**Background**

A consumer brand sells a small round robot vacuum and has it built under contract. It needs the pair of drive wheel modules, right and left, for production and as a spare set. Each is a sprung, motor-driven wheel that plugs into the existing chassis. This is a cheap product, and cost weighs on every choice.

**Goals**

- 300,000 pairs a year.
- Carry up to 15 N on each wheel, from a host of up to 3.5 kg.
- Cruise at 0.3 m/s or more on a hard floor.
- Start from rest against a 10 mm sill, and survive a jammed wheel at full voltage.
- Let the wheel drop at least 25 mm.
- Report speed and direction, in steps of 0.5 mm of travel or finer.
- With 10 N sideways at the tyre, the wheel moves no more than 2 mm.
- Last 700 hours among household dust and hair. A worn wheel comes off with a screwdriver.

**Constraints**

- Each module fits within 155 mm long, 100 mm high and 55 mm wide. The pair weighs no more than 400 g.
- Each module swings on the chassis's steel pin, 3 mm across and 32 mm long, held for up to 3 mm at each end. With the wheel drawn in, the pin lies 79 mm behind the wheel axis and 12 mm below it.
- The chassis's spring pulls forward with 19 N, 60 mm above the pin. Its end is an eye.
- The chassis has an upper stop above the wheel, and a lower stop and drop switch about 18 mm behind the pin.
- Supply: 12 V from a two-wire H-bridge, sagging to 11.5 V. The harness ends in a six-way JST PH plug, 2 mm pitch.
- The maker is a moulder of small plastic mechanisms. Its moulds open in a straight line, without side slides. Assembly is by hand with small presses and screwdrivers, without glue.

The designer's answer:

**What the floor and the spring ask**

1. **The sill sets the torque.** I take a 67 mm tyre. Against a 10 mm sill the load acts √(33.5² − 23.5²) = 23.9 mm from the edge, so the wheel needs 15 N × 23.9 mm = 0.36 N m. Rolling at an assumed tenth of the load takes 1.5 N × 33.5 mm = 0.05 N m.

2. **The spring nearly carries the wheel's share.** With the wheel drawn in it presses down with 19 × 60 / 79 = 14.4 N.

**Fitting wheel and motor into 80 mm**

3. **Motor beside the wheel, on the same face of a flat gearbox.** The wheel reaches 33.5 mm below the cover's face. A motor on the other face would add 30 mm with its rear shaft, and 63.5 mm breaks the 55 mm limit. Side by side, the module is 47.4 mm wide.

4. **A 12 V brushed motor, 34 mm across and 22.5 mm long.** It suits the two-wire bridge. It gives 21 mN m at stall and 6,500 rpm unloaded. Its axis is 54.9 mm from the wheel's, which leaves 1.6 mm between motor cup and fitted tyre. The pivot boss stands just behind the cup, so wheel and motor fill the given distance.

5. **Reduction 62:1.** At 11.5 V, behind a fuse of up to 3 Ω, the motor still gives 15.5 mN m at stall. At 70% efficiency the sill then needs at least 0.36 / (0.0155 × 0.7) = 33:1. Cruising at 0.3 m/s allows about 67:1. I stay near the top, where the motor draws least. Stall torque at the wheel is at most 0.021 × 62 × 0.7 = 0.9 N m, and 0.0155 × 62 × 0.7 = 0.67 at 11.5 V behind the fuse.

**Four meshes in a flat box**

6. **Four spur meshes: 10:38, 14:36, 13:32 and 12:31.** Three meshes of 4:1 need fewer gears. With 0.8 module in the last two, though, the third gear's 52-tooth wheel has a tip radius of 21.4 mm on a 24 mm centre distance. That leaves 2.6 mm for the output shaft's boss, which needs 3.5. With four meshes the tips pass that boss by 0.3 mm.

7. **Module grows with torque: 0.5, 0.6, 0.8, 0.8.** In a stall the last mesh carries 0.9 / 0.0124 = 73 N. Over 7.1 mm of face, with a form factor of 0.3, the pinion's teeth see 73 / (7.1 × 0.8 × 0.3) = 43 MPa. The output gear's teeth are thinner; I estimate 54 MPa there, so it is glass-filled nylon.

8. **Acetal and glass-filled nylon alternate along the train**, so no teeth run against their own material. The motor pinion is brass. The three compound gears turn on fixed 2 mm hardened pins, pressed into the housing and held at their tips by the cover.

9. **Two pegs line up the cover.** Pins and shaft bear in both halves. The 2.5 mm pegs crush small ribs in their sockets, so they have no play. Five screws only clamp.

**The output shaft**

10. **Steel, in two oiled bronze bushes.** The 6 mm bush stands in a boss that reaches into the wheel, 8 mm from the tyre's middle. The floor loads it with 15 × 23.9 / 15.9 = 23 N, or 0.6 MPa. The cover's bush is only 3 mm in bore, because gear C passes there. Hexagons drive gear and hub. One M2.5 screw with a locking patch holds the wheel.

**An arm that is also the gearbox**

11. **One acetal moulding is gearbox, fender, spring hook, motor cup and tail.** Zinc is nearly five times as dense, and would spend the mass limit. A flat flange alone would have to carry wheel and spring past the motor in bending. I close it into a cup with a wall of about 2 mm, which joins gearbox and tail box as a tube.

12. **A long pivot boss.** The spring pulls 19.4 mm off the boss's middle, so it twists the arm by 19 × 19.4 = 370 N mm. The boss is 26 mm long, and 22 mm of its 3.1 mm bore is straight, though its cores then pull harder. The arm can rock 0.1 / 22, a quarter of a degree each way, which is 79 × 0.1 / 22 = 0.36 mm at the wheel. With only 17 mm straight it would rock 0.46 mm each way, and the wheel's whole sideways movement would come to 2.03 mm, just over the limit.

13. **A window in the hook holds the spring's eye**, which closes round a bar 2.5 by 2.8 mm. A pad on the fender meets the upper stop. As the wheel drops, the tail's tip rises 6 mm: its upper side can meet the lower stop, and its peg releases the drop switch.

**Tyre and hair**

14. **Keys instead of glue.** In a stall the rim pushes the tyre with 0.9 / 0.0275 = 33 N. The rubber tyre is stretched 2% over a 55 mm acetal rim with 36 keys, each 1.55 mm high. Their ramps let it be pushed on. The hub's mould parts through the keys' middle, so they need no slides.

15. **A skirt under the gearbox reaches 2.5 mm into the wheel's rim**, with 1.4 mm of gap, to keep hair off the shaft.

**Counting travel**

16. **An eight-pole magnet on the motor's rear shaft, under two Hall latches.** This gives 16 edges a motor turn, or 994 a wheel turn. The board is soldered to the motor's tabs and carries the plug's header, so the module has no loose wires. The header is rated at 2 A; the motor stalls at 1.2 A. A resettable fuse in the motor's track holds 0.3 A and trips at 0.6 A. Cruising draws about 0.1 A, and the sill about 0.5 A for a moment. The fuse adds up to 3 Ω to the motor's 12 / 1.2 = 10 Ω. The host's cable needs a slack loop at the pivot.

**Making**

- Housings, covers, plastic gears and hub: injection moulded, all cores pulling along the wheel axis. Only housing and cover are handed.
- Motor pinion: turned and hobbed.
- Output shaft and gear pins: cold formed, then ground.
- Tyre: compression moulded, parted between its two rows of lugs.
- Insulating disc: die cut. Board: etched, placed and soldered.
- Bought: motor, magnet, Hall latches, fuse, header, bushes, thrust washer, screws.

**Assembly and service**

1. Press the pinion on the motor. Fit the insulating disc, solder the board, press on the magnet. Soldering is beyond the maker's presses and screwdrivers, so I must ask for motors with disc and board fitted.
2. Press pins and wheel bush into the housing, and the other bush into the cover.
3. Put the motor into its cup from below; drive two screws from above.
4. Lay in the thrust washer, then output gear and shaft, then gears A, B and C. Grease them.
5. Fit the cover and its five screws.
6. Push the tyre on the hub, slide the wheel under the fender and screw it on.

The wheel comes off by one screw with the gearbox shut. The motor's screws are outside the gear room, and its 6.3 mm pinion passes the 6.5 mm hole in the flange.

**Check against the brief**

- Size: met. 137 × 87 × 47.4 mm, tyre fitted, within 155 × 100 × 55.
- Mass: 320 g the pair by estimate; to be weighed.
- Load of 15 N: met in the bushes, 0.6 MPa in the larger and 0.8 in the smaller against about 10 for oiled bronze; the arm's stress and creep are to be worked out and tested.
- Speed: not shown. At 11.5 V and 0.05 N m, with about 0.3 V lost in the fuse, the motor turns at about 5,700 rpm, which gives 0.32 m/s, only 7% over the limit on assumed losses. The motor's least speed must be agreed, or the reduction lowered.
- Sill: torque met, 0.67 against 0.36 N m. Grip is open: the edge needs friction of 23.9 / 23.5 = 1.0, about rubber's best. If the lugs slip in the test, they must be deeper.
- Jammed wheel: to be tested. The last mesh's teeth are the weak point. A stall also turns 12 V × 1.2 A = 14 W into heat inside acetal, which burns, and the brief promises no cut-off in the host. So the board's fuse has to cut it. Even with a hot winding of 14 Ω and a sagging supply, 11.5 / (14 + 3) = 0.68 A flows, which is above the 0.6 A that trips it. How soon it trips, and how hot the motor is by then, the test must show.
- Drop: met. 20 degrees gives 27.7 mm against 25.
- Travel steps: met by calculation, 0.21 mm against 0.5; the order of the latches' edges gives direction.
- Sideways movement: still uncertain. I guess that the arm bends 0.8 mm. With 0.36 mm of rock each way and 0.3 mm of end play in the shaft, that makes 0.8 + 2 × 0.36 + 0.3 = 1.8 mm of 2, without the shaft's tilt in its bushes or the arm's slide along the pin. The bending is to be calculated, then tested, and the cup stiffened if need be.
- 700 hours: to be tested in dust and hair, brushes and gears above all.
- Wheel change: met, by one screw. Pin: met, 79 mm behind and 12 mm below, in a 3.1 mm bore with 3 mm left at each end. Plug: met, six ways at 2 mm.
- Cost and 300,000 pairs a year: not costed or planned; cavities, cycle times and quotes are needed.

Trade-offs that I accept:

- At full drop the spring's lever shrinks to 32 mm. Even with an undiminished horizontal pull the wheel then presses with only 19 × 32 / 78 = 7.8 N.
- The gearbox has a stepped joint but no gasket, so fine dust can still enter. If the life test shows wear, the joint needs a seal.
- With all play taken up, some gears pass their neighbours by only about 0.3 mm.

design.py (build123d, millimetres) builds the pieces and their assembly, and ends with product, the parts list, where each made piece names the folder of its shop programs. Its other words: bodies: what moves as one, the first standing still; joins: how the copies of a body hold; joints: a tree, each at 0 in the pose drawn; couples: gears, screws, belts and cables; cables: drawn only; order: each copy with the way it comes from, and how far; show: about six seconds of the product at work; stands: false if it is held, hung or bolted down; mounted: what a wall, door or bench holds; part_of: the larger machine; yearly: how many are made in a year; spec: the ratings, loads, sizes and flows of such a product; drives: what moves each axis. Part 1 of 2:

FILE: design.py
"""Drive wheel modules of a robot vacuum, a right and a left one.

Module coordinates: origin on the wheel axis in the cover's face, X to the motor, Y to the spring hook, Z out of the cover.
Tail coordinates: origin on the motor axis, turned by TAIL_ANGLE. The left module is the right one mirrored in XZ.
"""
import functools
import math

from build123d import *


def polar(radius, angle, start=(0, 0)):
    return (start[0] + radius * math.cos(math.radians(angle)), start[1] + radius * math.sin(math.radians(angle)))


DRAFT = 1
DEEP_DRAFT = 0.6  # on deep ribs and thin walls
LEAD_IN = 0.3
INSIDE_R = 0.5
BUSH_RIBS, DOWEL_RIBS = (8, 0.8, 0.2, 0.1), (4, 0.4, 0.08, 0.2)  # crush ribs of a seat: number, width, their interference, the play between them

# Gear train, 62:1: module, teeth of the pinion, teeth of the wheel, direction from wheel to pinion
MESH_A = (0.5, 10, 38, -20)
MESH_B = (0.6, 14, 36, -16)
MESH_C = (0.8, 13, 32, 46)
MESH_OUT = (0.8, 12, 31, -14)
PRESSURE_ANGLE = 20
SHIFT = 0.3  # added on each pinion, taken off each wheel
ROOT_ROUND = 0.25  # of the module
BACKLASH = 0.06  # off each tooth


def pinion_axis(mesh, wheel_axis):
    module, pinion, wheel, direction = mesh
    return polar(module * (pinion + wheel) / 2, direction, wheel_axis)


WHEEL_AT = (0, 0)
C_AT = pinion_axis(MESH_OUT, WHEEL_AT)
B_AT = pinion_axis(MESH_C, C_AT)
A_AT = pinion_axis(MESH_B, B_AT)
MOTOR_AT = pinion_axis(MESH_A, A_AT)
TAIL_ANGLE = -13
TAIL = Location((*MOTOR_AT, 0), (0, 0, TAIL_ANGLE))

# Gears and their pins; heights are underside and top
# Wheels pass 0.9 from each other and 0.6 from floor and cover; end play and rock on the pins leave 0.3 of either at the least
A_WHEEL, B_WHEEL, C_WHEEL, OUT_WHEEL = (-13.4, -10.9), (-10, -7), (-6.1, -2.1), (-14.1, -7)
HUB_TOP, A_PINION_TOP = C_WHEEL[1], -6.6
SHORT_HUB, LONG_HUB = (-12.3, HUB_TOP), (OUT_WHEEL[0], HUB_TOP)
GEAR_WEB, OUT_WEB = 1.6, 2
GEAR_RIM = 2.7  # modules
HUB_D, THRUST_D = 4.6, 6.2  # toward the housing, and toward the cover
END_PLAY = 0.15  # each way
GATE_RING, VESTIGE, GATE_CLEAR = 1, 0.5, 0.25  # a gear's disc gate: its width round the bore, the most that the cut leaves, the room beside that
PIN_D, PIN_TOP, PIN_EDGE = 2, 0.2, 0.2
SHORT_PIN, LONG_PIN = (15, 2.2), (19, 4.3)  # length, and the knurled foot's
KNURL_D, PIN_SEAT = 2.1, 2.05  # the knurl's crests stand 2.25 across, 0.2 into the housing
GEAR_BORE, PIN_SOCKET = 2.1, 2.1
PIN_BOSS_D, LONG_PIN_BOSS = 4.4, (5.4, -20.3)
PINS = [(A_AT, SHORT_HUB, SHORT_PIN), (B_AT, SHORT_HUB, SHORT_PIN), (C_AT, LONG_HUB, LONG_PIN)]
PINION_FOOT, PINION_WIDTH = -13.8, 4.5

# Gearbox outline: arcs in turn, counter-clockwise, as centre and radius; a negative radius is a hollow
COVER_SCREWS = [(-17.4, -5), (3.6, -17.8), (40.6, -9.4), (48.5, 17.5), (4.2, 17.2)]
EAR_R, EAR_BLEND = 4.4, 1.5
BLENDS = [((-18.3, 0.9), (-15, -10.5)), ((-2.4, -18.3), (8.7, -21)), ((36.3, -13.6), (46.6, -9.9)), ((53.6, 14.4), (43, 20)), ((9.2, 20.6), (-1.7, 18.3))]
EARS = [[(before, -EAR_BLEND), (at, EAR_R), (after, -EAR_BLEND)] for at, (before, after) in zip(COVER_SCREWS, BLENDS)]
WHEEL_LOBE, C_LOBE, B_LOBE, A_LOBE = (WHEEL_AT, 16.7), (C_AT, 16.7), (B_AT, 14), (A_AT, 12.4)
WAIST, NECK = ((43.4, -14.4), -6), [((49.5, -14.2), -6), (MOTOR_AT, 9.2), ((58, 13.5), -4)]
LOBES = [WHEEL_LOBE, C_LOBE, WAIST, *NECK, A_LOBE, B_LOBE]
LOBES_AND_EARS = [WHEEL_LOBE, *EARS[0], WHEEL_LOBE, *EARS[1], C_LOBE, *EARS[2], *NECK, *EARS[3], B_LOBE, *EARS[4]]
WALL, COVER_TOP = 2, 1.5
SEAM = -5
LIP, LIP_HEIGHT, LIP_PLAY = 0.9, 1.2, 0.15
DOWELS = [(13.3, 13.2), (33.5, -6)]  # pegs of the cover, which bring its bush and sockets in line with the housing's
DOWEL_D, DOWEL_GRIP, DOWEL_BOSS_D, DOWEL_LAND, DOWEL_CORE = 2.5, 3, 5, 4, 2.2
COVER_EDGE = 0.8
CAP_D, CAP_HEIGHT, CAP_EDGE = 7, 1.4, 0.7
WELL_D, WELL_FLOOR = 6.6, -3.5
SCREW_D, SCREW_LENGTH, SCREW_HEAD = 2.6, 8, (4.9, 2.1)
SCREW_CLEAR, SCREW_PILOT, SCREW_BOSS_R, PILOT_FOOT = 2.9, 2.1, 2.8, -14.4
FLOOR, UNDERSIDE = -15.3, -17

# Fender, stop pad and dust plate
FENDER_R, FENDER_WALL, FENDER_FOOT, FENDER_FROM, FENDER_TO, FENDER_EDGE = 36.8, 1.5, -30, 35, 154.5, 0.7
PAD_ANGLE, PAD_FACE, PAD_SPAN, PAD_CROWN = -7, 37.4, (-11.6, 15.3), (-5, 9.3)
DUST_R, DUST_WALL, DUST_FOOT = 23.9, 1.4, -21

# Spring hook
HOOK_SPINE = [(8.9, 18.4), (11.6, 19), (9, 35), (7.7, 41), (6.8, 45), (7.4, 49), (9.8, 50.8), (12.3, 49.6), (12.9, 50.4), (12, 52.3), (10, 52.8), (6.3, 51.2),
              (4.2, 47), (4, 44), (4.7, 38.5), (4.3, 32), (7.1, 28)]
HOOK_BLADE = [(6, 37.5), (8.2, 37.5), (12.3, 50.2), (9.5, 51.6), (6.4, 49.4), (5.4, 45)]
BLADE_TOP, BLADE_RIM, RIM_TOP = -8.6, 1.1, -7.8  # the rim runs along the blade's free edge
HOOK_TOP, HOOK_UNDER = -3.2, -10.4
HOOK_FOOT = [(3.7, 32.5), (8, 26), (11, 24), (9.9, 37.4), (8.4, 42), (5, 42), (3.2, 37.4)]  # the gusset's outline on the fender
HOOK_WAIST, WAIST_LEVEL = [(5.2, 32.8), (8.4, 27), (9.9, 26), (7.9, 37.4), (7, 41.8), (5, 41.8), (5.2, 37.4)], -6  # where it has run into the spine
HOOK_CORE, HOOK_CORE_TOP = [(6, 30.5), (8, 30.5), (7.8, 34.8), (5.8, 34.8)], -7  # cores the gusset out from below
HOOK_RAMP = (21, 23.5)  # Y over which the spine climbs from the seam
HOOK_KNEE = (37.4, 46)  # Y over which its underside climbs from the fender
# The eye of the host's spring passes through a window in the spine, and closes round the bar that is left over it, 2.5 by 2.8
SPRING_AT = (7.1, 48)
EYE_WIDTH, EYE_TOP, EYE_BACK, EYE_FRONT, SHUT_OFF = 2.6, -6, 3, (7.4, 7.8), 3  # cored from below, at the draft of steel that shuts on steel
SPRING_Z = (HOOK_TOP + EYE_TOP) / 2

# Motor, 520 type, and its seat
MOTOR_D, MOTOR_LENGTH, MOTOR_FACE = 34, 22.5, -16
NOSE_D, NOSE_HEIGHT, MOTOR_SHAFT_D, SHAFT_FRONT, SHAFT_REAR = 6.4, 1.8, 2, 7, 7.5
MOTOR_SCREW_R, MOTOR_SCREW_D, MOTOR_SCREW_LENGTH, MOTOR_THREAD = 12.5, 2.5, 5, 3.5
MOTOR_SCREW_HEAD, MOTOR_WASHER = (4.6, 1.9), (5.7, 0.5)
SHAFT_PRESS, END_CAP = 0.03, (28, 0.5)  # interference of pinion and magnet
ARMATURE_D, ARMATURE, COMMUTATOR, AIR_GAP = 20, (-15, -5), (5, -20), 0.5
VENT_D, VENT_R, VENT_ANGLE = 4, 13.2, 54
TAB_R, TAB = 11.5, (0.4, 1.8, 3)
FLANGE_R, FLANGE_TOP, FLANGE_EDGE = 19.3, -13.5, 1.2
SEAT_R, NOSE_HOLE, MOTOR_SCREW_CLEAR = 17.2, 6.5, 2.9
CUP_SPLIT = 6.3  # X of the step in the cup's parting line
SLOT_R, SLOT_ANGLES, SLOT_CORNER = (11.2, 15.3), (13, 51), 1.2

# Tail, in tail coordinates
BOX_END, BOX_SIDES, BOX_TOP, BOX_FOOT, BOX_WALL = 29.5, (-6.7, 8.3), -14.5, -32.6, 1.6
PIVOT_AT, PIVOT_D, PIVOT_BORE, PIVOT_TOP, PIVOT_FOOT = (26.2, -6.8), 6.6, 3.1, -11, -37
PIVOT_LAND = 22  # straight part of the bore, in which the arm rocks by a quarter of a degree
PIVOT_MIDDLE = (PIVOT_TOP + PIVOT_FOOT) / 2
PIVOT_PIN = (3, 32)  # ISO 2338; the host's axle, which stands out 3 at each end into the cheeks of its chassis
GUARD_SPAN, GUARD_TIP, GUARD_THICK, GUARD_RIB, GUARD_RIB_TOP = (12.6, 22.9), 28, 2, 1.5, -28
KEEL_SPAN, KEEL_FOOT = (19.6, 21.4), -37.6
BEAM_SIDES, BEAM_KNEE, BEAM_ROOT, BEAM_AXIS, BEAM_DEPTH = (1.4, 7.6), 39.5, (28, -5.4), -23, 7
BEAM_WALL, BEAM_RIB, BEAM_RIB_AT = 1.8, 1.2, 36.5
PEG_AT, PEG_D, PEG_CORE, PEG_LENGTH, PEG_RIB = 43.8, 5.2, 3.6, 2.8, 1.4

# Output shaft and its bushes (ISO 2795: bore, outside, length)
WHEEL_BUSH, WHEEL_BUSH_TOP = (6, 9, 6), -15
COVER_BUSH, COVER_BUSH_TOP = (3, 5, 3), -0.6
WHEEL_BOSS_D, WHEEL_BOSS_FOOT, COVER_BOSS_D, SHAFT_CLEAR = 12.6, -22, 7, 0.8
RUNNING_PLAY = 0.04
WASHER = (6.4, 12, 1.6)
HEAD_D, HEAD_HEIGHT = 9, 4.2  # upset, then trimmed right through to the gear's hexagon
GEAR_HEX, HUB_HEX = 8, 5  # across flats
HEX_PLAY = 0.04  # a push fit: whether it moulds tight or slack, the flats drive, and cover and screw hold
HUB_SEAT_D = 5.7  # over the corners
DIE_CONE = 30  # degrees a side, from the wire's size down to the cover's journal
SHAFT_TOP, SHAFT_FOOT = -0.6, -29.3
SHAFT_THREAD, SHAFT_DRILL = 4.5, (2.05, 6)  # for the wheel's screw
HEAD_FOOT = WHEEL_BUSH_TOP + WASHER[2]
HEAD_TOP = HEAD_FOOT + HEAD_HEIGHT
OUT_HUB_D, OUT_HUB_FOOT, SLEEVE_D, SLEEVE_BORE = 12.6, -13.1, 6.6, 3.2
COVER_BOSS_FOOT = COVER_BUSH_TOP - COVER_BUSH[2] - VESTIGE
SLEEVE_TOP = COVER_BOSS_FOOT - 2 * END_PLAY

# Wheel
TYRE_D, TYRE_WIDTH, TYRE_MIDDLE = 67, 15, -26
LUGS, LUG_HEIGHT, LUG_TIP, LUG_ROOT, LUG_BLEND, SHOULDER = 36, 2, 1.8, 3.2, 1, 0.4
SIDE_RING = (29.7, 0.3)  # in each sidewall: radius, depth
RIM_D, RIM_WALL, RIM_EDGE, STRETCH = 55, 2.2, 0.5, 1.1
HUB_WEB, HUB_BOSS_D, HUB_BOSS_TOP = 1.8, 9.6, -22.7
HUB_FLOOR, HUB_WELL_D = 1.6, 6.6  # under the wheel's screw
SPOKES, SPOKE, SPOKE_HEIGHT = 6, 1.2, 7
# The tyre rides up the ramps of the rim's keys. It has a pocket under each lug of its inner row, so the lugs show how to clock it, and a turn of 5 degrees finds the keys
KEYS, KEY, KEY_RAMP = LUGS, (1.55, 2, 3.5), 25  # high, long, wide at the crest
POCKET_PLAY, TYRE_LEAD_IN = 0.6, 0.8
SHAFT_FLATS = [(HUB_HEX, SHAFT_FOOT, HUB_BOSS_TOP), (GEAR_HEX, HEAD_FOOT, HEAD_TOP)]

# Encoder board, in tail coordinates
BOARD_WIDTH, BOARD_TIP, BOARD_CORNER, BOARD_THICK = 28, 31.4, 4, 1.2
INSULATOR_D, INSULATOR_THICK, INSULATOR_HOLE = 32, 0.5, 3  # between the motor's steel end cap and the board
BOARD_FOOT = MOTOR_FACE - MOTOR_LENGTH - INSULATOR_THICK - BOARD_THICK
BOARD_HOLE, TAB_SLOT = 7, (1, 2.1)
TABS = [(TAB_R, 0), (-TAB_R, 0)]
HEADER_AT, HEADER_WAYS, HEADER_PITCH = 26.3, 6, 2  # JST PH, S6B-PH-SM4-TB
HEADER_WIDTH, HEADER_HEIGHT, HEADER_FRONT, HEADER_BACK, HEADER_CHEEK = 15.9, 5.5, 4.4, -1.6, -3.2
HEADER_WALL, HEADER_FLOOR, HEADER_MOUTH, HEADER_NOTCH, HEADER_LATCH = 0.9, 1, (13, 4.8, 3.9), (8.8, 4.2), (1, 1.6, 5.7)
CONTACT, CONTACT_LEVEL, CONTACT_SPAN = 0.5, 3, (-4.3, 3.2)
CONTACTS = [Pos((k - (HEADER_WAYS - 1) / 2) * HEADER_PITCH, 0, 0) for k in range(HEADER_WAYS)]
MAGNET_D, MAGNET_THICK, MAGNET_HUB, MAGNET_GAP = 16, 2.5, (5, 0.8), 2.3
HALL_R, POLES = 6.6, 8
HALL_SIZE = (1.3, 2.9, 1.1)  # SOT-23
HALLS = [Rot(0, 0, 90 + side * 270 / POLES) * Pos(HALL_R, 0, 0) for side in (1, -1)]  # three quarters of a pole pair apart, so that their order tells the direction
FUSE_AT, FUSE_SIZE = 19, (4.5, 3.2, 0.8)  # size 1812, between insulating disc and header

SPACING, HEADING, WHEEL_TURN = 107.4, 172, 3.5
LIFT = MOTOR_LENGTH + SHAFT_REAR - MOTOR_FACE
DROP = 20


# ---------------------------------------------------------------- features that several pieces use

def tapered(sketch, start, end, draft=DRAFT):
    """A prism that has the sketch's outline at z = start and narrows toward z = end."""
    with BuildPart() as prism:
        extrude(sketch, amount=abs(end - start), taper=draft)
        if (prism.part.center().Z > 0) != (end > start):
            mirror(about=Plane.XY, mode=Mode.REPLACE)
    return Pos(0, 0, start) * prism.part


def outline(points):
    with BuildSketch() as shape:
        with BuildLine():
            Polyline(*points, close=True)
        make_face()
    return shape.sketch


def rectangle(x0, x1, y0, y1):
    return outline([(x0, y0), (x1, y0), (x1, y1), (x0, y1)])


def turned(profile, at=(0, 0)):
    """A body of revolution about an upright axis, from (radius, z) points."""
    with BuildPart() as body:
        with BuildSketch(Plane.XZ):
            add(outline(profile))
        revolve(axis=Axis.Z)
    return Pos(*at) * body.part


def slope(height, draft=DRAFT):
    return abs(height) * math.tan(math.radians(draft))


def post(diameter, start, end, at=(0, 0), draft=DRAFT):
    """A drafted boss, or the pin for a drafted hole: the diameter holds at z = start."""
    return turned([(0, start), (diameter / 2, start), (diameter / 2 - slope(end - start, draft), end), (0, end)], at)


def seat(diameter, mouth, foot, at=(0, 0), draft=0):
    """A bore with a lead-in at its mouth."""
    r, inward = diameter / 2, math.copysign(LEAD_IN, foot - mouth)
    return turned([(0, mouth), (r + LEAD_IN, mouth), (r, mouth + inward), (r - slope(foot - mouth, draft), foot), (0, foot)], at)


def ribbed_seat(diameter, mouth, foot, ribs=BUSH_RIBS):
    """A seat whose ribs are crushed by what it takes, so that this has no play and the boss round it is hardly stretched."""
    count, width, crush, clear = ribs
    with BuildPart() as core:
        add(seat(diameter + clear, mouth, foot))
        with BuildSketch(Plane.XY.offset(mouth)):
            with PolarLocations(diameter / 2, count, 180 / count):
                Rectangle(4 * LEAD_IN, width)
        extrude(amount=foot - mouth, mode=Mode.SUBTRACT)
        add(seat(diameter - crush, mouth, foot))
    return core.part


def rounded(core, z):
    """A core with its edges at that height rounded, which leaves a radius in the moulding's inside corners."""
    with BuildPart() as steel:
        add(core)
        fillet(steel.faces().filter_by(Plane.XY).filter_by_position(Axis.Z, z - 0.01, z + 0.01).edges(), INSIDE_R)
    return steel.part


def sector(inner, outer, first, last):
    with BuildSketch() as shape:
        with BuildLine():
            for radius in (inner, outer):
                CenterArc((0, 0), radius, first, last - first)
            for angle in (first, last):
                Line(polar(inner, angle), polar(outer, angle))
        make_face()
    return shape.sketch


def lobed(arcs, inset=0):
    """An outline of arcs that are joined by their tangents."""
    circles = [(centre, radius - inset) for centre, radius in arcs]
    normals = [math.degrees(math.atan2(q[1] - p[1], q[0] - p[0]) - math.acos((r - s) / math.dist(p, q)))
               for (p, r), (q, s) in zip(circles, circles[1:] + circles[:1])]
    with BuildSketch() as shape:
        with BuildLine():
            for k, (centre, radius) in enumerate(circles):
                sweep = (normals[k] - normals[k - 1]) % math.copysign(360, radius)
                ThreePointArc(*(polar(radius, normals[k - 1] + part * sweep, centre) for part in (0, 0.5, 1)))
                after, size = circles[(k + 1) % len(circles)]
                Line(polar(radius, normals[k], centre), polar(size, normals[k], after))
        make_face()
    return shape.sketch


def gear_room(inset, ear):
    with BuildSketch() as shape:
        add(lobed(LOBES, inset))
        with Locations(*COVER_SCREWS):
            Circle(ear, mode=Mode.SUBTRACT)
    return shape.sketch


def root_radius(module, teeth, shift):
    return module * (teeth / 2 - 1.25 + shift)


def tip_radius(module, teeth, shift):
    return module * (teeth / 2 + 1 + shift)


def gear_outline(module, teeth, shift):
    """Involute teeth, the first on +X."""
    alpha = math.radians(PRESSURE_ANGLE)
    pitch, root, tip = module * teeth / 2, root_radius(module, teeth, shift), tip_radius(module, teeth, shift)
    base = pitch * math.cos(alpha)
    thickness = module * (math.pi / 2 + 2 * shift * math.tan(alpha)) - BACKLASH

    def half(radius):
        roll = math.acos(min(base / radius, 1))
        return math.degrees(thickness / 2 / pitch + math.tan(alpha) - alpha - math.tan(roll) + roll)

    low, step = max(base, root + ROOT_ROUND * module), 360 / teeth
    flank = [low + (tip - low) * part for part in (0, 0.15, 0.4, 0.7, 1)]
    with BuildLine() as tooth:
        for side in (-1, 1):
            Spline(*(polar(r, side * half(r)) for r in flank))
        ThreePointArc(*(polar(tip, side * half(tip)) for side in (-1, 0, 1)))
        ThreePointArc(polar(low, half(low)), polar(root, step / 2), polar(low, step - half(low)))
    with BuildSketch() as shape:
        make_face([edge.rotate(Axis.Z, k * step) for k in range(teeth) for edge in tooth.edges()])
    return shape.sketch


def toothed(module, teeth, shift, foot, top):
    with BuildPart() as blank:
        with BuildSketch(Plane.XY.offset(foot)):
            add(gear_outline(module, teeth, shift))
        extrude(amount=top - foot)
    return blank.part


def wheel_of(mesh, foot, top):
    return toothed(mesh[0], mesh[2], -SHIFT, foot, top)


def pinion_of(mesh, foot, top):
    return toothed(mesh[0], mesh[1], SHIFT, foot, top)


def dish(mesh, inner, face, floor):
    """The ring that cores a gear wheel out between hub and rim."""
    outer, lean = root_radius(mesh[0], mesh[2], -SHIFT) - GEAR_RIM * mesh[0], slope(floor - face, 2 * DRAFT)
    return rounded(turned([(inner, face), (outer, face), (outer - lean, floor), (inner + lean if inner else 0, floor)]), floor)


def through_bore(diameter, foot, top, lead_in=LEAD_IN):
    r = diameter / 2
    return turned([(0, foot), (r + lead_in, foot), (r, foot + lead_in), (r, top - lead_in), (r + lead_in, top), (0, top)])


def hex_socket(across_flats, mouth, foot):
    """A socket for one of the shaft's hexagons, with a lead-in."""
    r = (across_flats + HEX_PLAY) / 2
    cone = r + 2 * LEAD_IN
    with BuildPart() as socket:
        with BuildSketch(Plane.XY.offset(mouth)):
            RegularPolygon(r, 6, major_radius=False)
        extrude(amount=foot - mouth)
        add(turned([(0, mouth), (cone, mouth), (0, mouth + math.copysign(cone, foot - mouth))]))
    return socket.part


# ---------------------------------------------------------------- housing

def motor_flange():
    with BuildPart() as flange:
        add(post(2 * FLANGE_R, UNDERSIDE, FLANGE_TOP, draft=DEEP_DRAFT))
        fillet(flange.edges().filter_by(GeomType.CIRCLE).sort_by(Axis.Z)[-1], FLANGE_EDGE)
    return flange.part


def cup_wall(parting):
    """The outside of the motor cup, from the flange to the foot of the tail; it is widest at the mould's parting."""
    widest = FLANGE_R + slope(parting - UNDERSIDE, DEEP_DRAFT)
    side = [(FLANGE_R, UNDERSIDE), (widest, parting), (widest - slope(BOX_FOOT - parting, DEEP_DRAFT), BOX_FOOT)]
    return turned([(0, UNDERSIDE), *dict.fromkeys(side), (0, BOX_FOOT)])


def motor_cup():
    """A closed tube round the motor: the beam that carries wheel and spring from the gearbox to the tail box."""
    reach, split = 2 * FLANGE_R, BOX_SIDES[0] + BOX_WALL / 2
    zones = {UNDERSIDE: (-reach, CUP_SPLIT, -reach, reach), BEAM_AXIS: (CUP_SPLIT, reach, -reach, split), BOX_FOOT: (CUP_SPLIT, reach, split, reach)}
    with BuildPart() as cup:
        add(motor_flange())
        for parting, zone in zones.items():
            add(cup_wall(parting) & tapered(rectangle(*zone), UNDERSIDE, BOX_FOOT, 0))
    return cup.part


def motor_room():
    return seat(2 * (SEAT_R + slope(BOX_FOOT - MOTOR_FACE, DEEP_DRAFT)), BOX_FOOT, MOTOR_FACE, draft=DEEP_DRAFT)


def tail_beam():
    """The ribbed finger beyond the pivot, with its round tip and the cross-shaped peg."""
    near, far = BEAM_SIDES
    top, foot, tip = BEAM_AXIS + BEAM_DEPTH / 2, BEAM_AXIS - BEAM_DEPTH / 2, PEG_AT + BEAM_DEPTH / 2
    rake = (near - BEAM_ROOT[1]) / (BEAM_KNEE - BEAM_ROOT[0])
    inside = lambda u: near + (u - BEAM_KNEE) * rake + BEAM_WALL * math.hypot(1, rake)
    plan = outline([BEAM_ROOT, (BEAM_KNEE, near), (tip + 1, near), (tip + 1, far), (BEAM_ROOT[0], far)])
    with BuildPart() as beam:
        add(tapered(plan, BEAM_AXIS, top))
        add(tapered(plan, BEAM_AXIS, foot))
        with BuildSketch(Plane.XZ):
            with Locations((PEG_AT + BEAM_DEPTH, BEAM_AXIS)):
                Rectangle(2 * BEAM_DEPTH, 2 * BEAM_DEPTH)
            with Locations((PEG_AT, BEAM_AXIS)):
                Circle(BEAM_DEPTH / 2, mode=Mode.SUBTRACT)
        extrude(amount=2 * far, both=True, mode=Mode.SUBTRACT)
        first, second, end = BEAM_RIB_AT - BEAM_RIB / 2, BEAM_RIB_AT + BEAM_RIB / 2, PEG_AT + BEAM_RIB / 2
        bays = [outline([(BOX_END, inside(BOX_END)), (first, inside(first)), (first, far - BEAM_WALL), (BOX_END, far - BEAM_WALL)]),
                rectangle(second, end - BEAM_RIB, near + BEAM_WALL, far - BEAM_WALL)]
        for bay in bays:
            add(tapered(bay, top, foot + BEAM_WALL), mode=Mode.SUBTRACT)
        notch = rectangle(end, tip + 2, near + BEAM_WALL, far - BEAM_WALL)
        for face, way in ((top, 1), (foot, -1)):
            add(tapered(notch, face, BEAM_AXIS + way * BEAM_RIB / 2), mode=Mode.SUBTRACT)
        with BuildSketch(Plane.XZ.offset(-near - 0.5)):
            with Locations((PEG_AT, BEAM_AXIS)):
                Rectangle(PEG_D, PEG_RIB)
                Rectangle(PEG_RIB, PEG_D)
                Circle(PEG_CORE / 2)
                Circle(PEG_D / 2, mode=Mode.INTERSECT)
        extrude(amount=PEG_LENGTH + 0.5)
    return beam.part


def keel():
    """The rib under box and guard that bears a knock on the guard's tip"""
    near, far = BOX_SIDES
    with BuildPart() as rib:
        with BuildSketch(Plane.YZ.offset(KEEL_SPAN[0])):
            add(outline([(near + 1, BOX_FOOT), (GUARD_TIP - 1, BOX_FOOT), (2 * far, KEEL_FOOT), (far / 2, KEEL_FOOT)]))
        extrude(amount=KEEL_SPAN[1] - KEEL_SPAN[0])
        add(tapered(rectangle(*KEEL_SPAN, near, GUARD_TIP), BOX_FOOT, KEEL_FOOT), mode=Mode.INTERSECT)
    return rib.part


def tail():
    """Motor cup, tail box, board guard, finger and pivot boss, in tail coordinates."""
    near, far = BOX_SIDES
    start, lean = GUARD_SPAN[0], slope(BOX_FOOT - BEAM_AXIS, DEEP_DRAFT)
    with BuildPart() as part:
        add(motor_cup())
        add(tapered(rectangle(start, BOX_END, near, far), BEAM_AXIS, BOX_TOP, DEEP_DRAFT))
        loft([Pos(0, 0, BEAM_AXIS) * rectangle(start, BOX_END, near, far).face(),
              Pos(0, 0, BOX_FOOT) * rectangle(start, BOX_END - lean, near + lean, far + lean).face()], ruled=True)
        add(tapered(rectangle(start, BOX_END - BOX_WALL, near + BOX_WALL, far - BOX_WALL), BOX_TOP, BOX_FOOT + BOX_WALL, DEEP_DRAFT) - motor_cup(), mode=Mode.SUBTRACT)
        add(tapered(rectangle(*GUARD_SPAN, far - 1, GUARD_TIP), BOX_FOOT, BOX_FOOT + GUARD_THICK, 0))
        add(tapered(rectangle(start, start + GUARD_RIB, far, GUARD_TIP), BOX_FOOT + GUARD_THICK, GUARD_RIB_TOP, 0))
        add(keel())
        add(tail_beam())
        add(post(PIVOT_D, BEAM_AXIS, PIVOT_TOP, PIVOT_AT, DEEP_DRAFT))
        add(post(PIVOT_D, BEAM_AXIS, PIVOT_FOOT, PIVOT_AT, DEEP_DRAFT))
        add(pivot_bore(), mode=Mode.SUBTRACT)
    return part.part


def pivot_bore():
    """Cored from both ends; the pins meet in the middle."""
    r, low, high = PIVOT_BORE / 2, PIVOT_MIDDLE - PIVOT_LAND / 2, PIVOT_MIDDLE + PIVOT_LAND / 2
    mouth = r + slope(PIVOT_FOOT - low, DEEP_DRAFT)
    return turned([(0, PIVOT_FOOT), (mouth + LEAD_IN, PIVOT_FOOT), (mouth, PIVOT_FOOT + LEAD_IN), (r, low), (r, high),
                   (mouth, PIVOT_TOP - LEAD_IN), (mouth + LEAD_IN, PIVOT_TOP), (0, PIVOT_TOP)], PIVOT_AT)


def under_hook():
    """The room under the hook's overhang."""
    with BuildPart() as wedge:
        with BuildSketch(Plane.YZ):
            add(outline([(HOOK_KNEE[0], UNDERSIDE), (2 * HOOK_KNEE[1], UNDERSIDE), (2 * HOOK_KNEE[1], HOOK_UNDER), (HOOK_KNEE[1], HOOK_UNDER)]))
        extrude(amount=PAD_SPAN[1])
    return wedge.part


def spring_eye():
    """The core that opens the window under the spring's bar."""
    low, high = SPRING_AT[1] - EYE_WIDTH / 2, SPRING_AT[1] + EYE_WIDTH / 2
    return tapered(outline([(EYE_BACK, low), (EYE_FRONT[0], low), (EYE_FRONT[1], high), (EYE_BACK, high)]), HOOK_UNDER, EYE_TOP, SHUT_OFF)


def hook():
    root, tip = HOOK_BLADE[1:3]
    rim = outline([root, tip, (tip[0] - BLADE_RIM, tip[1] + BLADE_RIM / 2), (root[0] - BLADE_RIM, root[1])])
    with BuildPart() as part:
        add(tapered(outline(HOOK_BLADE), UNDERSIDE, BLADE_TOP, DEEP_DRAFT))
        add(tapered(rim, UNDERSIDE, RIM_TOP, DEEP_DRAFT))
        add(tapered(outline(HOOK_SPINE), UNDERSIDE, HOOK_TOP, DEEP_DRAFT))
        loft([Pos(0, 0, UNDERSIDE) * outline(HOOK_FOOT).face(), Pos(0, 0, WAIST_LEVEL) * outline(HOOK_WAIST).face()], ruled=True)
        add(spring_eye(), mode=Mode.SUBTRACT)
        add(under_hook(), mode=Mode.SUBTRACT)
        with BuildSketch(Plane.YZ):
            add(outline([(0, SEAM - LIP_PLAY), (HOOK_RAMP[0], SEAM - LIP_PLAY), (HOOK_RAMP[1], HOOK_TOP), (HOOK_RAMP[1], 0), (0, 0)]))
        extrude(amount=PAD_SPAN[1], mode=Mode.SUBTRACT)
    return part.part


def fender():
    """Dust plate, fender and stop pad."""
    turn = Rot(0, 0, PAD_ANGLE)
    inner = FENDER_R - FENDER_WALL
    with BuildPart() as part:
        with BuildSketch(Plane.XY.offset(UNDERSIDE)):
            Circle(DUST_R)
            add(sector(DUST_R / 2, FENDER_R, FENDER_FROM, FENDER_TO))
        extrude(amount=FLOOR - UNDERSIDE)
        fillet(part.edges().group_by(Axis.Z)[-1].filter_by(GeomType.CIRCLE), FENDER_EDGE)
        add(tapered(turn * rectangle(*PAD_CROWN, inner - 3, PAD_FACE), UNDERSIDE, FLOOR, 0))
        add(tapered(sector(inner, FENDER_R, FENDER_FROM, FENDER_TO), UNDERSIDE, FENDER_FOOT, DEEP_DRAFT))
        pad = tapered(turn * rectangle(*PAD_SPAN, DUST_R, PAD_FACE), UNDERSIDE, FENDER_FOOT, DEEP_DRAFT)
        add(pad - post(2 * inner + FENDER_WALL, FENDER_FOOT, UNDERSIDE, draft=0))
        hollow = turn * rectangle(PAD_SPAN[0] + FENDER_WALL, PAD_SPAN[1] - FENDER_WALL, DUST_R + 2, PAD_FACE - FENDER_WALL)
        add(tapered(hollow, FENDER_FOOT, UNDERSIDE - FENDER_WALL, DEEP_DRAFT), mode=Mode.SUBTRACT)
        # Skirt that runs inside the wheel's rim and keeps hair off the shaft
        lean = slope(DUST_FOOT - UNDERSIDE)
        add(turned([(DUST_R - DUST_WALL, UNDERSIDE), (DUST_R, UNDERSIDE), (DUST_R - lean, DUST_FOOT), (DUST_R - DUST_WALL + lean, DUST_FOOT)]))
    return part.part


@functools.cache
def make_right_housing():
    with BuildPart() as housing:
        add(tapered(lobed(LOBES_AND_EARS, -slope(SEAM - UNDERSIDE)), UNDERSIDE, SEAM))
        add(fender())
        add(hook())
        add(tapered(outline(HOOK_CORE), UNDERSIDE - FENDER_WALL, HOOK_CORE_TOP), mode=Mode.SUBTRACT)
        add(tapered(gear_room(WALL - LIP, EAR_R + LIP_PLAY), SEAM, SEAM + LIP_HEIGHT, 0))
        add(TAIL * tail())
        # Gear room, whose floor steps up over the motor
        room = rounded(tapered(gear_room(WALL, SCREW_BOSS_R), SEAM + LIP_HEIGHT, FLOOR, DEEP_DRAFT), FLOOR)
        add(room - post(2 * (SEAT_R + WALL), UNDERSIDE, MOTOR_FACE + WALL, MOTOR_AT), mode=Mode.SUBTRACT)
        add(TAIL * motor_room(), mode=Mode.SUBTRACT)
        # Motor flange: nose hole, screw holes, cooling slots
        add(seat(NOSE_HOLE, MOTOR_FACE, FLANGE_TOP, MOTOR_AT), mode=Mode.SUBTRACT)
        with BuildSketch(Plane(TAIL).offset(MOTOR_FACE)):
            add(sector(*SLOT_R, *SLOT_ANGLES))
            fillet(vertices(), SLOT_CORNER)
            mirror(about=Plane.XZ)
            with Locations((0, MOTOR_SCREW_R), (0, -MOTOR_SCREW_R)):
                Circle(MOTOR_SCREW_CLEAR / 2)
        extrude(amount=FLANGE_TOP - MOTOR_FACE, mode=Mode.SUBTRACT)
        # Bosses for the gear pins
        add(post(LONG_PIN_BOSS[0], UNDERSIDE, LONG_PIN_BOSS[1], C_AT))
        for at, hub, (length, _) in PINS:
            add(post(PIN_BOSS_D, FLOOR, hub[0] - END_PLAY, at))
            add(seat(PIN_SEAT, hub[0] - END_PLAY, PIN_TOP - length, at), mode=Mode.SUBTRACT)
        # Sockets for the cover's pegs
        mouth = SEAM + LIP_HEIGHT
        for at in DOWELS:
            add(post(DOWEL_BOSS_D, FLOOR, mouth, at, DEEP_DRAFT))
            add(Pos(*at) * ribbed_seat(DOWEL_D, mouth, mouth - DOWEL_LAND, DOWEL_RIBS), mode=Mode.SUBTRACT)
            add(post(DOWEL_CORE, mouth - DOWEL_LAND, FLOOR, at), mode=Mode.SUBTRACT)
        # Seat of the wheel bush, with a shoulder
        add(post(WHEEL_BOSS_D, UNDERSIDE, WHEEL_BOSS_FOOT))
        add(ribbed_seat(WHEEL_BUSH[1], FLOOR, WHEEL_BUSH_TOP - WHEEL_BUSH[2]), mode=Mode.SUBTRACT)
        add(post(WHEEL_BUSH[0] + SHAFT_CLEAR, FLOOR, WHEEL_BOSS_FOOT, draft=0), mode=Mode.SUBTRACT)
        for at in COVER_SCREWS:
            add(seat(SCREW_PILOT, SEAM, PILOT_FOOT, at, DEEP_DRAFT), mode=Mode.SUBTRACT)
    return housing.part


def other_hand(part):
    with BuildPart() as handed:
        add(part)
        mirror(about=Plane.XZ, mode=Mode.REPLACE)
    return handed.part


def make_left_housing():
    return other_hand(make_right_housing())


# ---------------------------------------------------------------- cover

def gate_pocket(bore, face, at=(0, 0)):
    """Room in a thrust boss for what is left of a gear's gate, so that the gear bears on its moulded face."""
    return post(bore + 2 * (GATE_RING + GATE_CLEAR), face, face + VESTIGE, at, 0)


@functools.cache
def make_right_cover():
    with BuildPart() as cover:
        add(tapered(lobed(LOBES_AND_EARS), SEAM, 0))
        fillet(cover.edges().group_by(Axis.Z)[-1], COVER_EDGE)
        for at in (WHEEL_AT, A_AT, B_AT, C_AT):
            with BuildPart(mode=Mode.ADD) as cap:
                add(post(CAP_D, 0, CAP_HEIGHT, at, 5 * DRAFT))
                fillet(cap.edges().filter_by(GeomType.CIRCLE).sort_by(Axis.Z)[-1], CAP_EDGE)
        # Gear room and the rebate for the housing's lip
        add(rounded(tapered(gear_room(WALL, EAR_R), SEAM, -COVER_TOP), -COVER_TOP), mode=Mode.SUBTRACT)
        add(tapered(gear_room(WALL - LIP - LIP_PLAY, EAR_R), SEAM, SEAM + LIP_HEIGHT + LIP_PLAY), mode=Mode.SUBTRACT)
        for at in COVER_SCREWS:
            add(post(WELL_D, 0, WELL_FLOOR, at), mode=Mode.SUBTRACT)
            add(post(SCREW_CLEAR, WELL_FLOOR, SEAM, at, 0), mode=Mode.SUBTRACT)
        # Pegs that locate the cover
        r, tip = DOWEL_D / 2, SEAM + LIP_HEIGHT - DOWEL_GRIP
        for at in DOWELS:
            add(turned([(0, -COVER_TOP), (r, -COVER_TOP), (r, tip + 2 * LEAD_IN), (r - LEAD_IN, tip), (0, tip)], at))
        # Thrust bosses, with the sockets for the gear pins and the cover bush
        for at, hub, _ in PINS:
            face = hub[1] + END_PLAY
            add(post(THRUST_D, -COVER_TOP, face, at))
            add(gate_pocket(GEAR_BORE, face, at), mode=Mode.SUBTRACT)
            add(seat(PIN_SOCKET, face + VESTIGE, PIN_TOP + END_PLAY, at), mode=Mode.SUBTRACT)
        mouth = COVER_BUSH_TOP - COVER_BUSH[2]
        add(post(COVER_BOSS_D, -COVER_TOP, COVER_BOSS_FOOT))
        add(gate_pocket(SLEEVE_BORE, COVER_BOSS_FOOT), mode=Mode.SUBTRACT)
        add(ribbed_seat(COVER_BUSH[1], mouth, COVER_BUSH_TOP), mode=Mode.SUBTRACT)
        add(post(COVER_BUSH[0] + SHAFT_CLEAR, COVER_BUSH_TOP, SHAFT_TOP + SHAFT_CLEAR), mode=Mode.SUBTRACT)
    return cover.part


def make_left_cover():
    return other_hand(make_right_cover())


# ---------------------------------------------------------------- gears and shaft

def make_motor_pinion():
    tip = tip_radius(*MESH_A[:2], SHIFT)
    with BuildPart() as gear:
        add(pinion_of(MESH_A, 0, PINION_WIDTH))
        add(turned([(tip - LEAD_IN, 0), (tip + LEAD_IN, 0), (tip + LEAD_IN, 2 * LEAD_IN)]), mode=Mode.SUBTRACT)
        add(seat(MOTOR_SHAFT_D, 0, PINION_WIDTH), mode=Mode.SUBTRACT)
    return gear.part


def make_gear_a():
    with BuildPart() as gear:
        add(wheel_of(MESH_A, *A_WHEEL))
        add(pinion_of(MESH_B, A_WHEEL[1], A_PINION_TOP))
        add(post(THRUST_D, A_PINION_TOP, HUB_TOP))
        add(dish(MESH_A, 0, A_WHEEL[0], SHORT_HUB[0]), mode=Mode.SUBTRACT)
        add(seat(GEAR_BORE, *SHORT_HUB), mode=Mode.SUBTRACT)
    return gear.part


def make_gear_b():
    with BuildPart() as gear:
        add(wheel_of(MESH_B, *B_WHEEL))
        add(pinion_of(MESH_C, B_WHEEL[1], HUB_TOP))
        add(dish(MESH_B, HUB_D / 2, B_WHEEL[0], B_WHEEL[1] - GEAR_WEB), mode=Mode.SUBTRACT)
        add(post(HUB_D, B_WHEEL[0], SHORT_HUB[0]))
        add(seat(GEAR_BORE, *SHORT_HUB), mode=Mode.SUBTRACT)
    return gear.part


def make_gear_c():
    with BuildPart() as gear:
        add(wheel_of(MESH_C, *C_WHEEL))
        add(pinion_of(MESH_OUT, LONG_HUB[0], C_WHEEL[0]))
        add(dish(MESH_C, THRUST_D / 2, C_WHEEL[1], C_WHEEL[0] + GEAR_WEB), mode=Mode.SUBTRACT)
        add(seat(GEAR_BORE, *LONG_HUB), mode=Mode.SUBTRACT)
    return gear.part


def cone_length(wide, narrow):
    return (wide - narrow) / math.tan(math.radians(DIE_CONE))


def make_output_gear():
    """Shut in between the top of the shaft's head and the cover's boss, which its sleeve reaches."""
    middle, bore = sum(OUT_WHEEL) / 2, SLEEVE_BORE / 2
    mouth = bore + (WHEEL_BUSH[0] - COVER_BUSH[0]) / 2
    with BuildPart() as gear:
        add(wheel_of(MESH_OUT, *OUT_WHEEL))
        for face, way in zip(OUT_WHEEL, (-1, 1)):
            add(dish(MESH_OUT, OUT_HUB_D / 2, face, middle + way * OUT_WEB / 2), mode=Mode.SUBTRACT)
        add(post(OUT_HUB_D + 1, OUT_WHEEL[0], OUT_HUB_FOOT, draft=0), mode=Mode.SUBTRACT)
        add(post(SLEEVE_D, OUT_WHEEL[1], SLEEVE_TOP))
        add(hex_socket(GEAR_HEX, OUT_HUB_FOOT, HEAD_TOP), mode=Mode.SUBTRACT)
        add(turned([(0, HEAD_TOP), (mouth, HEAD_TOP), (bore, HEAD_TOP + cone_length(mouth, bore)), (bore, SLEEVE_TOP), (0, SLEEVE_TOP)]), mode=Mode.SUBTRACT)
    return gear.part


def shaft_profile(stock=0):
    """Radius and z from the wheel end up; stock is left on the two journals."""
    hub, head, wire = HUB_SEAT_D / 2, HEAD_D / 2, WHEEL_BUSH[0] / 2
    main, top = ((bush[0] - RUNNING_PLAY) / 2 + stock for bush in (WHEEL_BUSH, COVER_BUSH))
    return [(0, SHAFT_FOOT), (hub - LEAD_IN, SHAFT_FOOT), (hub, SHAFT_FOOT + 2 * LEAD_IN), (hub, HUB_BOSS_TOP), (main, HUB_BOSS_TOP + LEAD_IN),
            (main, HEAD_FOOT), (head, HEAD_FOOT), (head, HEAD_TOP - LEAD_IN), (head - LEAD_IN, HEAD_TOP), (wire, HEAD_TOP),
            (top, HEAD_TOP + cone_length(wire, top)), (top, SHAFT_TOP - LEAD_IN), (top - LEAD_IN, SHAFT_TOP), (0, SHAFT_TOP)]


def make_output_shaft():
    """The output gear drives its hexagon head, and a hexagon at its end drives the hub."""
    with BuildPart() as shaft:
        with BuildSketch(Plane.XZ):
            add(outline(shaft_profile()))
        revolve(axis=Axis.Z)
        for across_flats, foot, top in SHAFT_FLATS:
            with BuildSketch(Plane.XY.offset(foot)):
                Circle(HEAD_D)
                RegularPolygon(across_flats / 2, 6, major_radius=False, mode=Mode.SUBTRACT)
            extrude(amount=top - foot, mode=Mode.SUBTRACT)
        drill, depth = SHAFT_DRILL[0] / 2, SHAFT_FOOT + SHAFT_DRILL[1]
        add(turned([(0, SHAFT_FOOT), (drill, SHAFT_FOOT), (drill, depth), (0, depth + slope(drill, 31))]), mode=Mode.SUBTRACT)
        add(seat(MOTOR_SCREW_D, SHAFT_FOOT, SHAFT_FOOT + SHAFT_THREAD), mode=Mode.SUBTRACT)
    return shaft.part


def knurled_pin(length, knurl):
    foot, r = KNURL_D / 2, PIN_D / 2
    with BuildPart() as pin:
        with BuildSketch(Plane.XZ):
            add(outline([(0, 0), (foot - PIN_EDGE, 0), (foot, PIN_EDGE), (foot, knurl), (r, knurl), (r, length - PIN_EDGE), (r - PIN_EDGE, length), (0, length)]))
        revolve(axis=Axis.Z)
    return pin.part


def make_gear_pin():
    return knurled_pin(*SHORT_PIN)


def make_long_gear_pin():
    return knurled_pin(*LONG_PIN)


# ---------------------------------------------------------------- wheel, about its middle plane

def rim_keys(diameter, play=0):
    """The keys by which the rim holds and drives the tyre; on the tyre's bore and with play, its pockets, whose ramps lie on the keys once it is stretched."""
    high, long, wide = KEY
    rim, buried = diameter / 2, wide / 2 + 2 * high / math.tan(math.radians(KEY_RAMP))
    plan = rectangle(rim - 2 * high, rim + 2 * high, -(long + play) / 2, (long + play) / 2)
    with BuildPart(mode=Mode.PRIVATE) as key:
        for face in (TYRE_WIDTH / 2, -TYRE_WIDTH / 2):
            add(tapered(plan, 0, face, 2 * DRAFT))
        add(turned([(rim - high, -buried), (rim + high, -wide / 2), (rim + high, wide / 2), (rim - high, buried)]), mode=Mode.INTERSECT)
    with BuildPart() as keys:
        with PolarLocations(0, KEYS):
            add(key.part)
    return keys.part


def make_wheel_hub():
    half, rim, lean = TYRE_WIDTH / 2, RIM_D / 2, slope(TYRE_WIDTH / 2)
    web, boss, floor = HUB_WEB - half, HUB_BOSS_TOP - TYRE_MIDDLE, SHAFT_FOOT - TYRE_MIDDLE
    inner = rim - RIM_WALL
    with BuildPart() as hub:
        with BuildSketch(Plane.XZ):
            add(outline([(0, -half), (rim - lean - RIM_EDGE, -half), (rim - lean, RIM_EDGE - half), (rim, 0), (rim - lean, half - RIM_EDGE), (rim - lean - RIM_EDGE, half),
                         (inner, half), (inner - slope(half - web), web), (HUB_BOSS_D / 2 + slope(boss - web), web), (HUB_BOSS_D / 2, boss), (0, boss)]))
        revolve(axis=Axis.Z)
        add(rim_keys(RIM_D))
        with PolarLocations(0, SPOKES):
            add(tapered(rectangle(HUB_BOSS_D / 2 - 1, inner + 1, -SPOKE / 2, SPOKE / 2), web, web + SPOKE_HEIGHT, DEEP_DRAFT))
        add(hex_socket(HUB_HEX, boss, floor), mode=Mode.SUBTRACT)
        add(post(HUB_WELL_D, -half, floor - HUB_FLOOR), mode=Mode.SUBTRACT)
        add(post(MOTOR_SCREW_CLEAR, floor, floor - HUB_FLOOR, draft=0), mode=Mode.SUBTRACT)
    return hub.part


def make_tyre():
    """Two rows of lugs, half a pitch apart."""
    tip, root, half = TYRE_D / 2, TYRE_D / 2 - LUG_HEIGHT, TYRE_WIDTH / 2
    buried = (2 * LUG_ROOT - LUG_TIP) / 2
    bore = (RIM_D - STRETCH) / 2  # drawn as moulded; the rim stretches it by 2%
    ring, depth = SIDE_RING
    with BuildPart() as tyre:
        for way, first in ((1, 0), (-1, 180 / LUGS)):
            face = way * half
            with BuildSketch() as row:
                Circle(root)
                with PolarLocations(0, LUGS, first):
                    add(outline([(root - LUG_HEIGHT, -buried), (tip, -LUG_TIP / 2), (tip, LUG_TIP / 2), (root - LUG_HEIGHT, buried)]))
                fillet([corner for corner in row.vertices() if math.hypot(corner.X, corner.Y) < tip - LUG_HEIGHT / 2], LUG_BLEND)
            extrude(amount=face)
            add(turned([(tip - SHOULDER, face), (tip + SHOULDER, face), (tip + SHOULDER, face - 2 * way * SHOULDER)]), mode=Mode.SUBTRACT)
            add(turned([(ring - 2 * depth, face), (ring + 2 * depth, face), (ring, face - way * depth)]), mode=Mode.SUBTRACT)
        add(through_bore(2 * bore, -half, half, TYRE_LEAD_IN), mode=Mode.SUBTRACT)
        add(rim_keys(2 * bore, POCKET_PLAY), mode=Mode.SUBTRACT)
    return tyre.part


# ---------------------------------------------------------------- board and bought parts

def make_encoder_board():
    with BuildPart() as board:
        with BuildSketch() as plan:
            Rectangle(BOARD_WIDTH, BOARD_TIP, align=(Align.CENTER, Align.MIN))
            fillet(plan.vertices().group_by(Axis.Y)[-1], BOARD_CORNER)
            Circle(BOARD_WIDTH / 2)
            Circle(BOARD_HOLE / 2, mode=Mode.SUBTRACT)
            with Locations(*TABS):
                SlotOverall(TAB_SLOT[1], TAB_SLOT[0], rotation=90, mode=Mode.SUBTRACT)
        extrude(amount=BOARD_THICK)
    return board.part


def make_insulating_disc():
    """Keeps the board's pads, tracks and vias off the motor's end cap"""
    with BuildPart() as disc:
        with BuildSketch():
            Circle(INSULATOR_D / 2)
            Circle(BOARD_HOLE / 2, mode=Mode.SUBTRACT)
            with Locations(*TABS):
                Circle(INSULATOR_HOLE / 2, mode=Mode.SUBTRACT)
        extrude(amount=INSULATOR_THICK)
    return disc.part


def make_header():
    """JST PH side-entry housing; the mouth faces +Y."""
    # Its two hold-down tabs, soldered to the board's mounting pads, are left out
    from_front = (Align.CENTER, Align.MAX, Align.MIN)
    with BuildPart() as header:
        with Locations((0, HEADER_FRONT, 0)):
            Box(HEADER_WIDTH, HEADER_FRONT - HEADER_CHEEK, HEADER_HEIGHT, align=from_front)
        with Locations((0, HEADER_BACK, 0)):
            Box(HEADER_WIDTH - 2 * HEADER_WALL, HEADER_BACK - HEADER_CHEEK, HEADER_HEIGHT, align=from_front, mode=Mode.SUBTRACT)
        with Locations((0, HEADER_FRONT, HEADER_FLOOR)):
            Box(*HEADER_MOUTH, align=from_front, mode=Mode.SUBTRACT)
            Box(*HEADER_NOTCH, HEADER_HEIGHT, align=from_front, mode=Mode.SUBTRACT)
        with Locations(*((side * HEADER_LATCH[2], HEADER_FRONT - HEADER_NOTCH[1] / 2, HEADER_FLOOR) for side in (1, -1))):
            Box(*HEADER_LATCH[:2], HEADER_HEIGHT, align=from_front, mode=Mode.SUBTRACT)
        with Locations(*CONTACTS):
            add(make_header_contact(), mode=Mode.SUBTRACT)
    return header.part


def make_header_contact():
    heel, tip = CONTACT_SPAN
    leg, top = HEADER_BACK - CONTACT, CONTACT_LEVEL + CONTACT
    with BuildPart() as contact:
        with BuildSketch(Plane.YZ):
            add(outline([(heel, 0), (leg, 0), (leg, CONTACT_LEVEL), (tip, CONTACT_LEVEL), (tip, top), (leg - CONTACT, top), (leg - CONTACT, CONTACT), (heel, CONTACT)]))
        extrude(amount=CONTACT / 2, both=True)
    return contact.part


def make_hall_latch():
    """Hangs under the board, over the magnet's poles"""
    # Its three leads are left out
    with BuildPart() as latch:
        Box(*HALL_SIZE, align=(Align.CENTER, Align.CENTER, Align.MAX))
    return latch.part


def make_fuse():
    with BuildPart() as fuse:
        Box(*FUSE_SIZE, align=(Align.CENTER, Align.CENTER, Align.MIN))
    return fuse.part


def make_motor():
    """Can with its magnets, end cap and tabs; the face is at z = 0."""
    with BuildPart() as motor:
        Cylinder(MOTOR_D / 2, MOTOR_LENGTH - END_CAP[1], align=(Align.CENTER, Align.CENTER, Align.MAX))
        fillet(motor.edges().filter_by(GeomType.CIRCLE).sort_by(Axis.Z)[-1], 1)
        add(post(END_CAP[0], END_CAP[1] - MOTOR_LENGTH, -MOTOR_LENGTH, draft=0))
        add(turned([(0, 0), (NOSE_D / 2, 0), (NOSE_D / 2, NOSE_HEIGHT - LEAD_IN), (NOSE_D / 2 - LEAD_IN, NOSE_HEIGHT), (0, NOSE_HEIGHT)]))
        add(post(NOSE_D, -MOTOR_LENGTH, -MOTOR_LENGTH - NOSE_HEIGHT, draft=0))
        with Locations(*((*at, -MOTOR_LENGTH) for at in TABS)):
            Box(*TAB, align=(Align.CENTER, Align.CENTER, Align.MAX))
        with Locations((0, MOTOR_SCREW_R), (0, -MOTOR_SCREW_R)):
            Hole(MOTOR_SCREW_D / 2, MOTOR_THREAD + 0.5)
        with Locations(*(polar(VENT_R, turn + side * VENT_ANGLE) for turn in (0, 180) for side in (1, -1))):
            Hole(VENT_D / 2, 2)
        Hole(MOTOR_SHAFT_D / 2 + 0.02)
        add(post(ARMATURE_D + 2 * AIR_GAP, ARMATURE[1] + AIR_GAP, COMMUTATOR[1] - END_PLAY, draft=0), mode=Mode.SUBTRACT)
    return motor.part


def make_motor_rotor():
    """Shaft, three-pole armature and commutator; the knurl on the front end gives the pinion its interference."""
    # Windings, brushes and bushes are left out, and the knurl is drawn plain
    r, end, rear = MOTOR_SHAFT_D / 2, (MOTOR_SHAFT_D + SHAFT_PRESS) / 2, -MOTOR_LENGTH - SHAFT_REAR
    with BuildPart() as rotor:
        add(turned([(0, rear), (r - 0.2, rear), (r, rear + 0.2), (r, NOSE_HEIGHT + 0.5), (end, NOSE_HEIGHT + 0.7), (end, SHAFT_FRONT - 0.3), (r - 0.2, SHAFT_FRONT), (0, SHAFT_FRONT)]))
        with BuildSketch(Plane.XY.offset(ARMATURE[0])):
            Circle(ARMATURE_D / 2)
            with PolarLocations(ARMATURE_D / 2, 3):
                Rectangle(ARMATURE_D / 2, 2, mode=Mode.SUBTRACT)
        extrude(amount=ARMATURE[1] - ARMATURE[0])
        add(post(COMMUTATOR[0], ARMATURE[0], COMMUTATOR[1], draft=0))
    return rotor.part

def make_encoder_magnet():
    with BuildPart() as magnet:
        add(post(MAGNET_D, 0, -MAGNET_THICK, draft=0))
        add(post(MAGNET_HUB[0], -MAGNET_THICK, -MAGNET_THICK - MAGNET_HUB[1], draft=0))
        add(through_bore(MOTOR_SHAFT_D - SHAFT_PRESS, -MAGNET_THICK - MAGNET_HUB[1], 0), mode=Mode.SUBTRACT)
    return magnet.part


def pan_head(diameter, height, foot=0):
    with BuildPart() as head:
        add(post(diameter, foot, foot + height, draft=0))
        fillet(head.edges().sort_by(Axis.Z)[-1], height / 2)
        for turn in (0, 90):
            with BuildSketch(Plane.XZ.rotated((0, 0, turn))):
                add(outline([(-0.3 * diameter, foot + height), (0.3 * diameter, foot + height), (0.4, foot + 0.3 * height), (-0.4, foot + 0.3 * height)]))
            extrude(amount=0.35, both=True, mode=Mode.SUBTRACT)
    return head.part


def make_cover_screw():
    with BuildPart() as screw:
        add(pan_head(*SCREW_HEAD))
        add(turned([(0, 0), (SCREW_D / 2, 0), (SCREW_D / 2, 2 - SCREW_LENGTH), (0.25, -SCREW_LENGTH), (0, -SCREW_LENGTH)]))
    return screw.part


def make_motor_screw():
    r = MOTOR_SCREW_D / 2
    with BuildPart() as screw:
        add(pan_head(*MOTOR_SCREW_HEAD, MOTOR_WASHER[1]))
        add(post(MOTOR_WASHER[0], 0, MOTOR_WASHER[1], draft=0))
        add(turned([(0, 0), (r, 0), (r, LEAD_IN - MOTOR_SCREW_LENGTH), (r - LEAD_IN, -MOTOR_SCREW_LENGTH), (0, -MOTOR_SCREW_LENGTH)]))
    return screw.part


def make_wheel_screw():
    return make_motor_screw()


def make_pivot_pin():
    diameter, length = PIVOT_PIN
    with BuildPart() as pin:
        add(post(diameter, 0, length, draft=0))
        chamfer(pin.edges().filter_by(GeomType.CIRCLE), LEAD_IN)
    return pin.part


def ring(bore, outside, length, edge):
    with BuildPart() as part:
        Cylinder(outside / 2, length, align=(Align.CENTER, Align.CENTER, Align.MIN))
        Hole(bore / 2)
        if edge:
            chamfer(part.edges().filter_by(GeomType.CIRCLE), edge)
    return part.part


def make_wheel_bush():
    return ring(*WHEEL_BUSH, LEAD_IN)


def make_cover_bush():
    return ring(*COVER_BUSH, 0.2)


def make_thrust_washer():
    return ring(*WASHER, 0)


# ---------------------------------------------------------------- places

HANDS = {"right": 1, "left": -1}
MODULE = {hand: Pos(0, hand * SPACING / 2, LIFT) * Rot(0, 0, -hand * HEADING) for hand in HANDS.values()}


def meshed(mesh, wheel_turn):
    """The pinion's turn that puts its teeth into the gaps of a wheel so turned."""
    _, pinion, wheel, direction = mesh
    return direction + 180 + 180 / pinion - (wheel_turn - direction) * wheel / pinion


C_TURN = meshed(MESH_OUT, WHEEL_TURN)
B_TURN = meshed(MESH_C, C_TURN)
A_TURN = meshed(MESH_B, B_TURN)
PINION_TURN = meshed(MESH_A, A_TURN)


def place(hand, at, z=0, turn=0):
    return MODULE[hand] * Location((at[0], hand * at[1], z), (0, 0, hand * turn))


def both(at, z=0, turn=0):
    return [place(hand, at, z, turn) for hand in HANDS.values()]


def on_tail(at):
    return polar(math.hypot(*at), math.degrees(math.atan2(at[1], at[0])) + TAIL_ANGLE, MOTOR_AT)


def on_motor(z, y=0):
    """Motor and board are the same on both sides, turned so that the header faces the hook's side."""
    return [place(hand, MOTOR_AT, z, TAIL_ANGLE) * Rot(0, 0, 90 - 90 * hand) * Pos(0, y, 0) for hand in HANDS.values()]


if __name__ == "__main__":
    motor, rotor, board, header, contact, magnet = make_motor(), make_motor_rotor(), make_encoder_board(), make_header(), make_header_contact(), make_encoder_magnet()
    pinion, gear_a, gear_b, gear_c, output_gear, shaft = make_motor_pinion(), make_gear_a(), make_gear_b(), make_gear_c(), make_output_gear(), make_output_shaft()
    hub, tyre, pin, wheel_bush, cover_bush, washer = make_wheel_hub(), make_tyre(), make_gear_pin(), make_wheel_bush(), make_cover_bush(), make_thrust_washer()
    cover_screw, motor_screw, wheel_screw, long_pin, pivot_pin = make_cover_screw(), make_motor_screw(), make_wheel_screw(), make_long_gear_pin(), make_pivot_pin()
    insulator, hall_latch, fuse = make_insulating_disc(), make_hall_latch(), make_fuse()
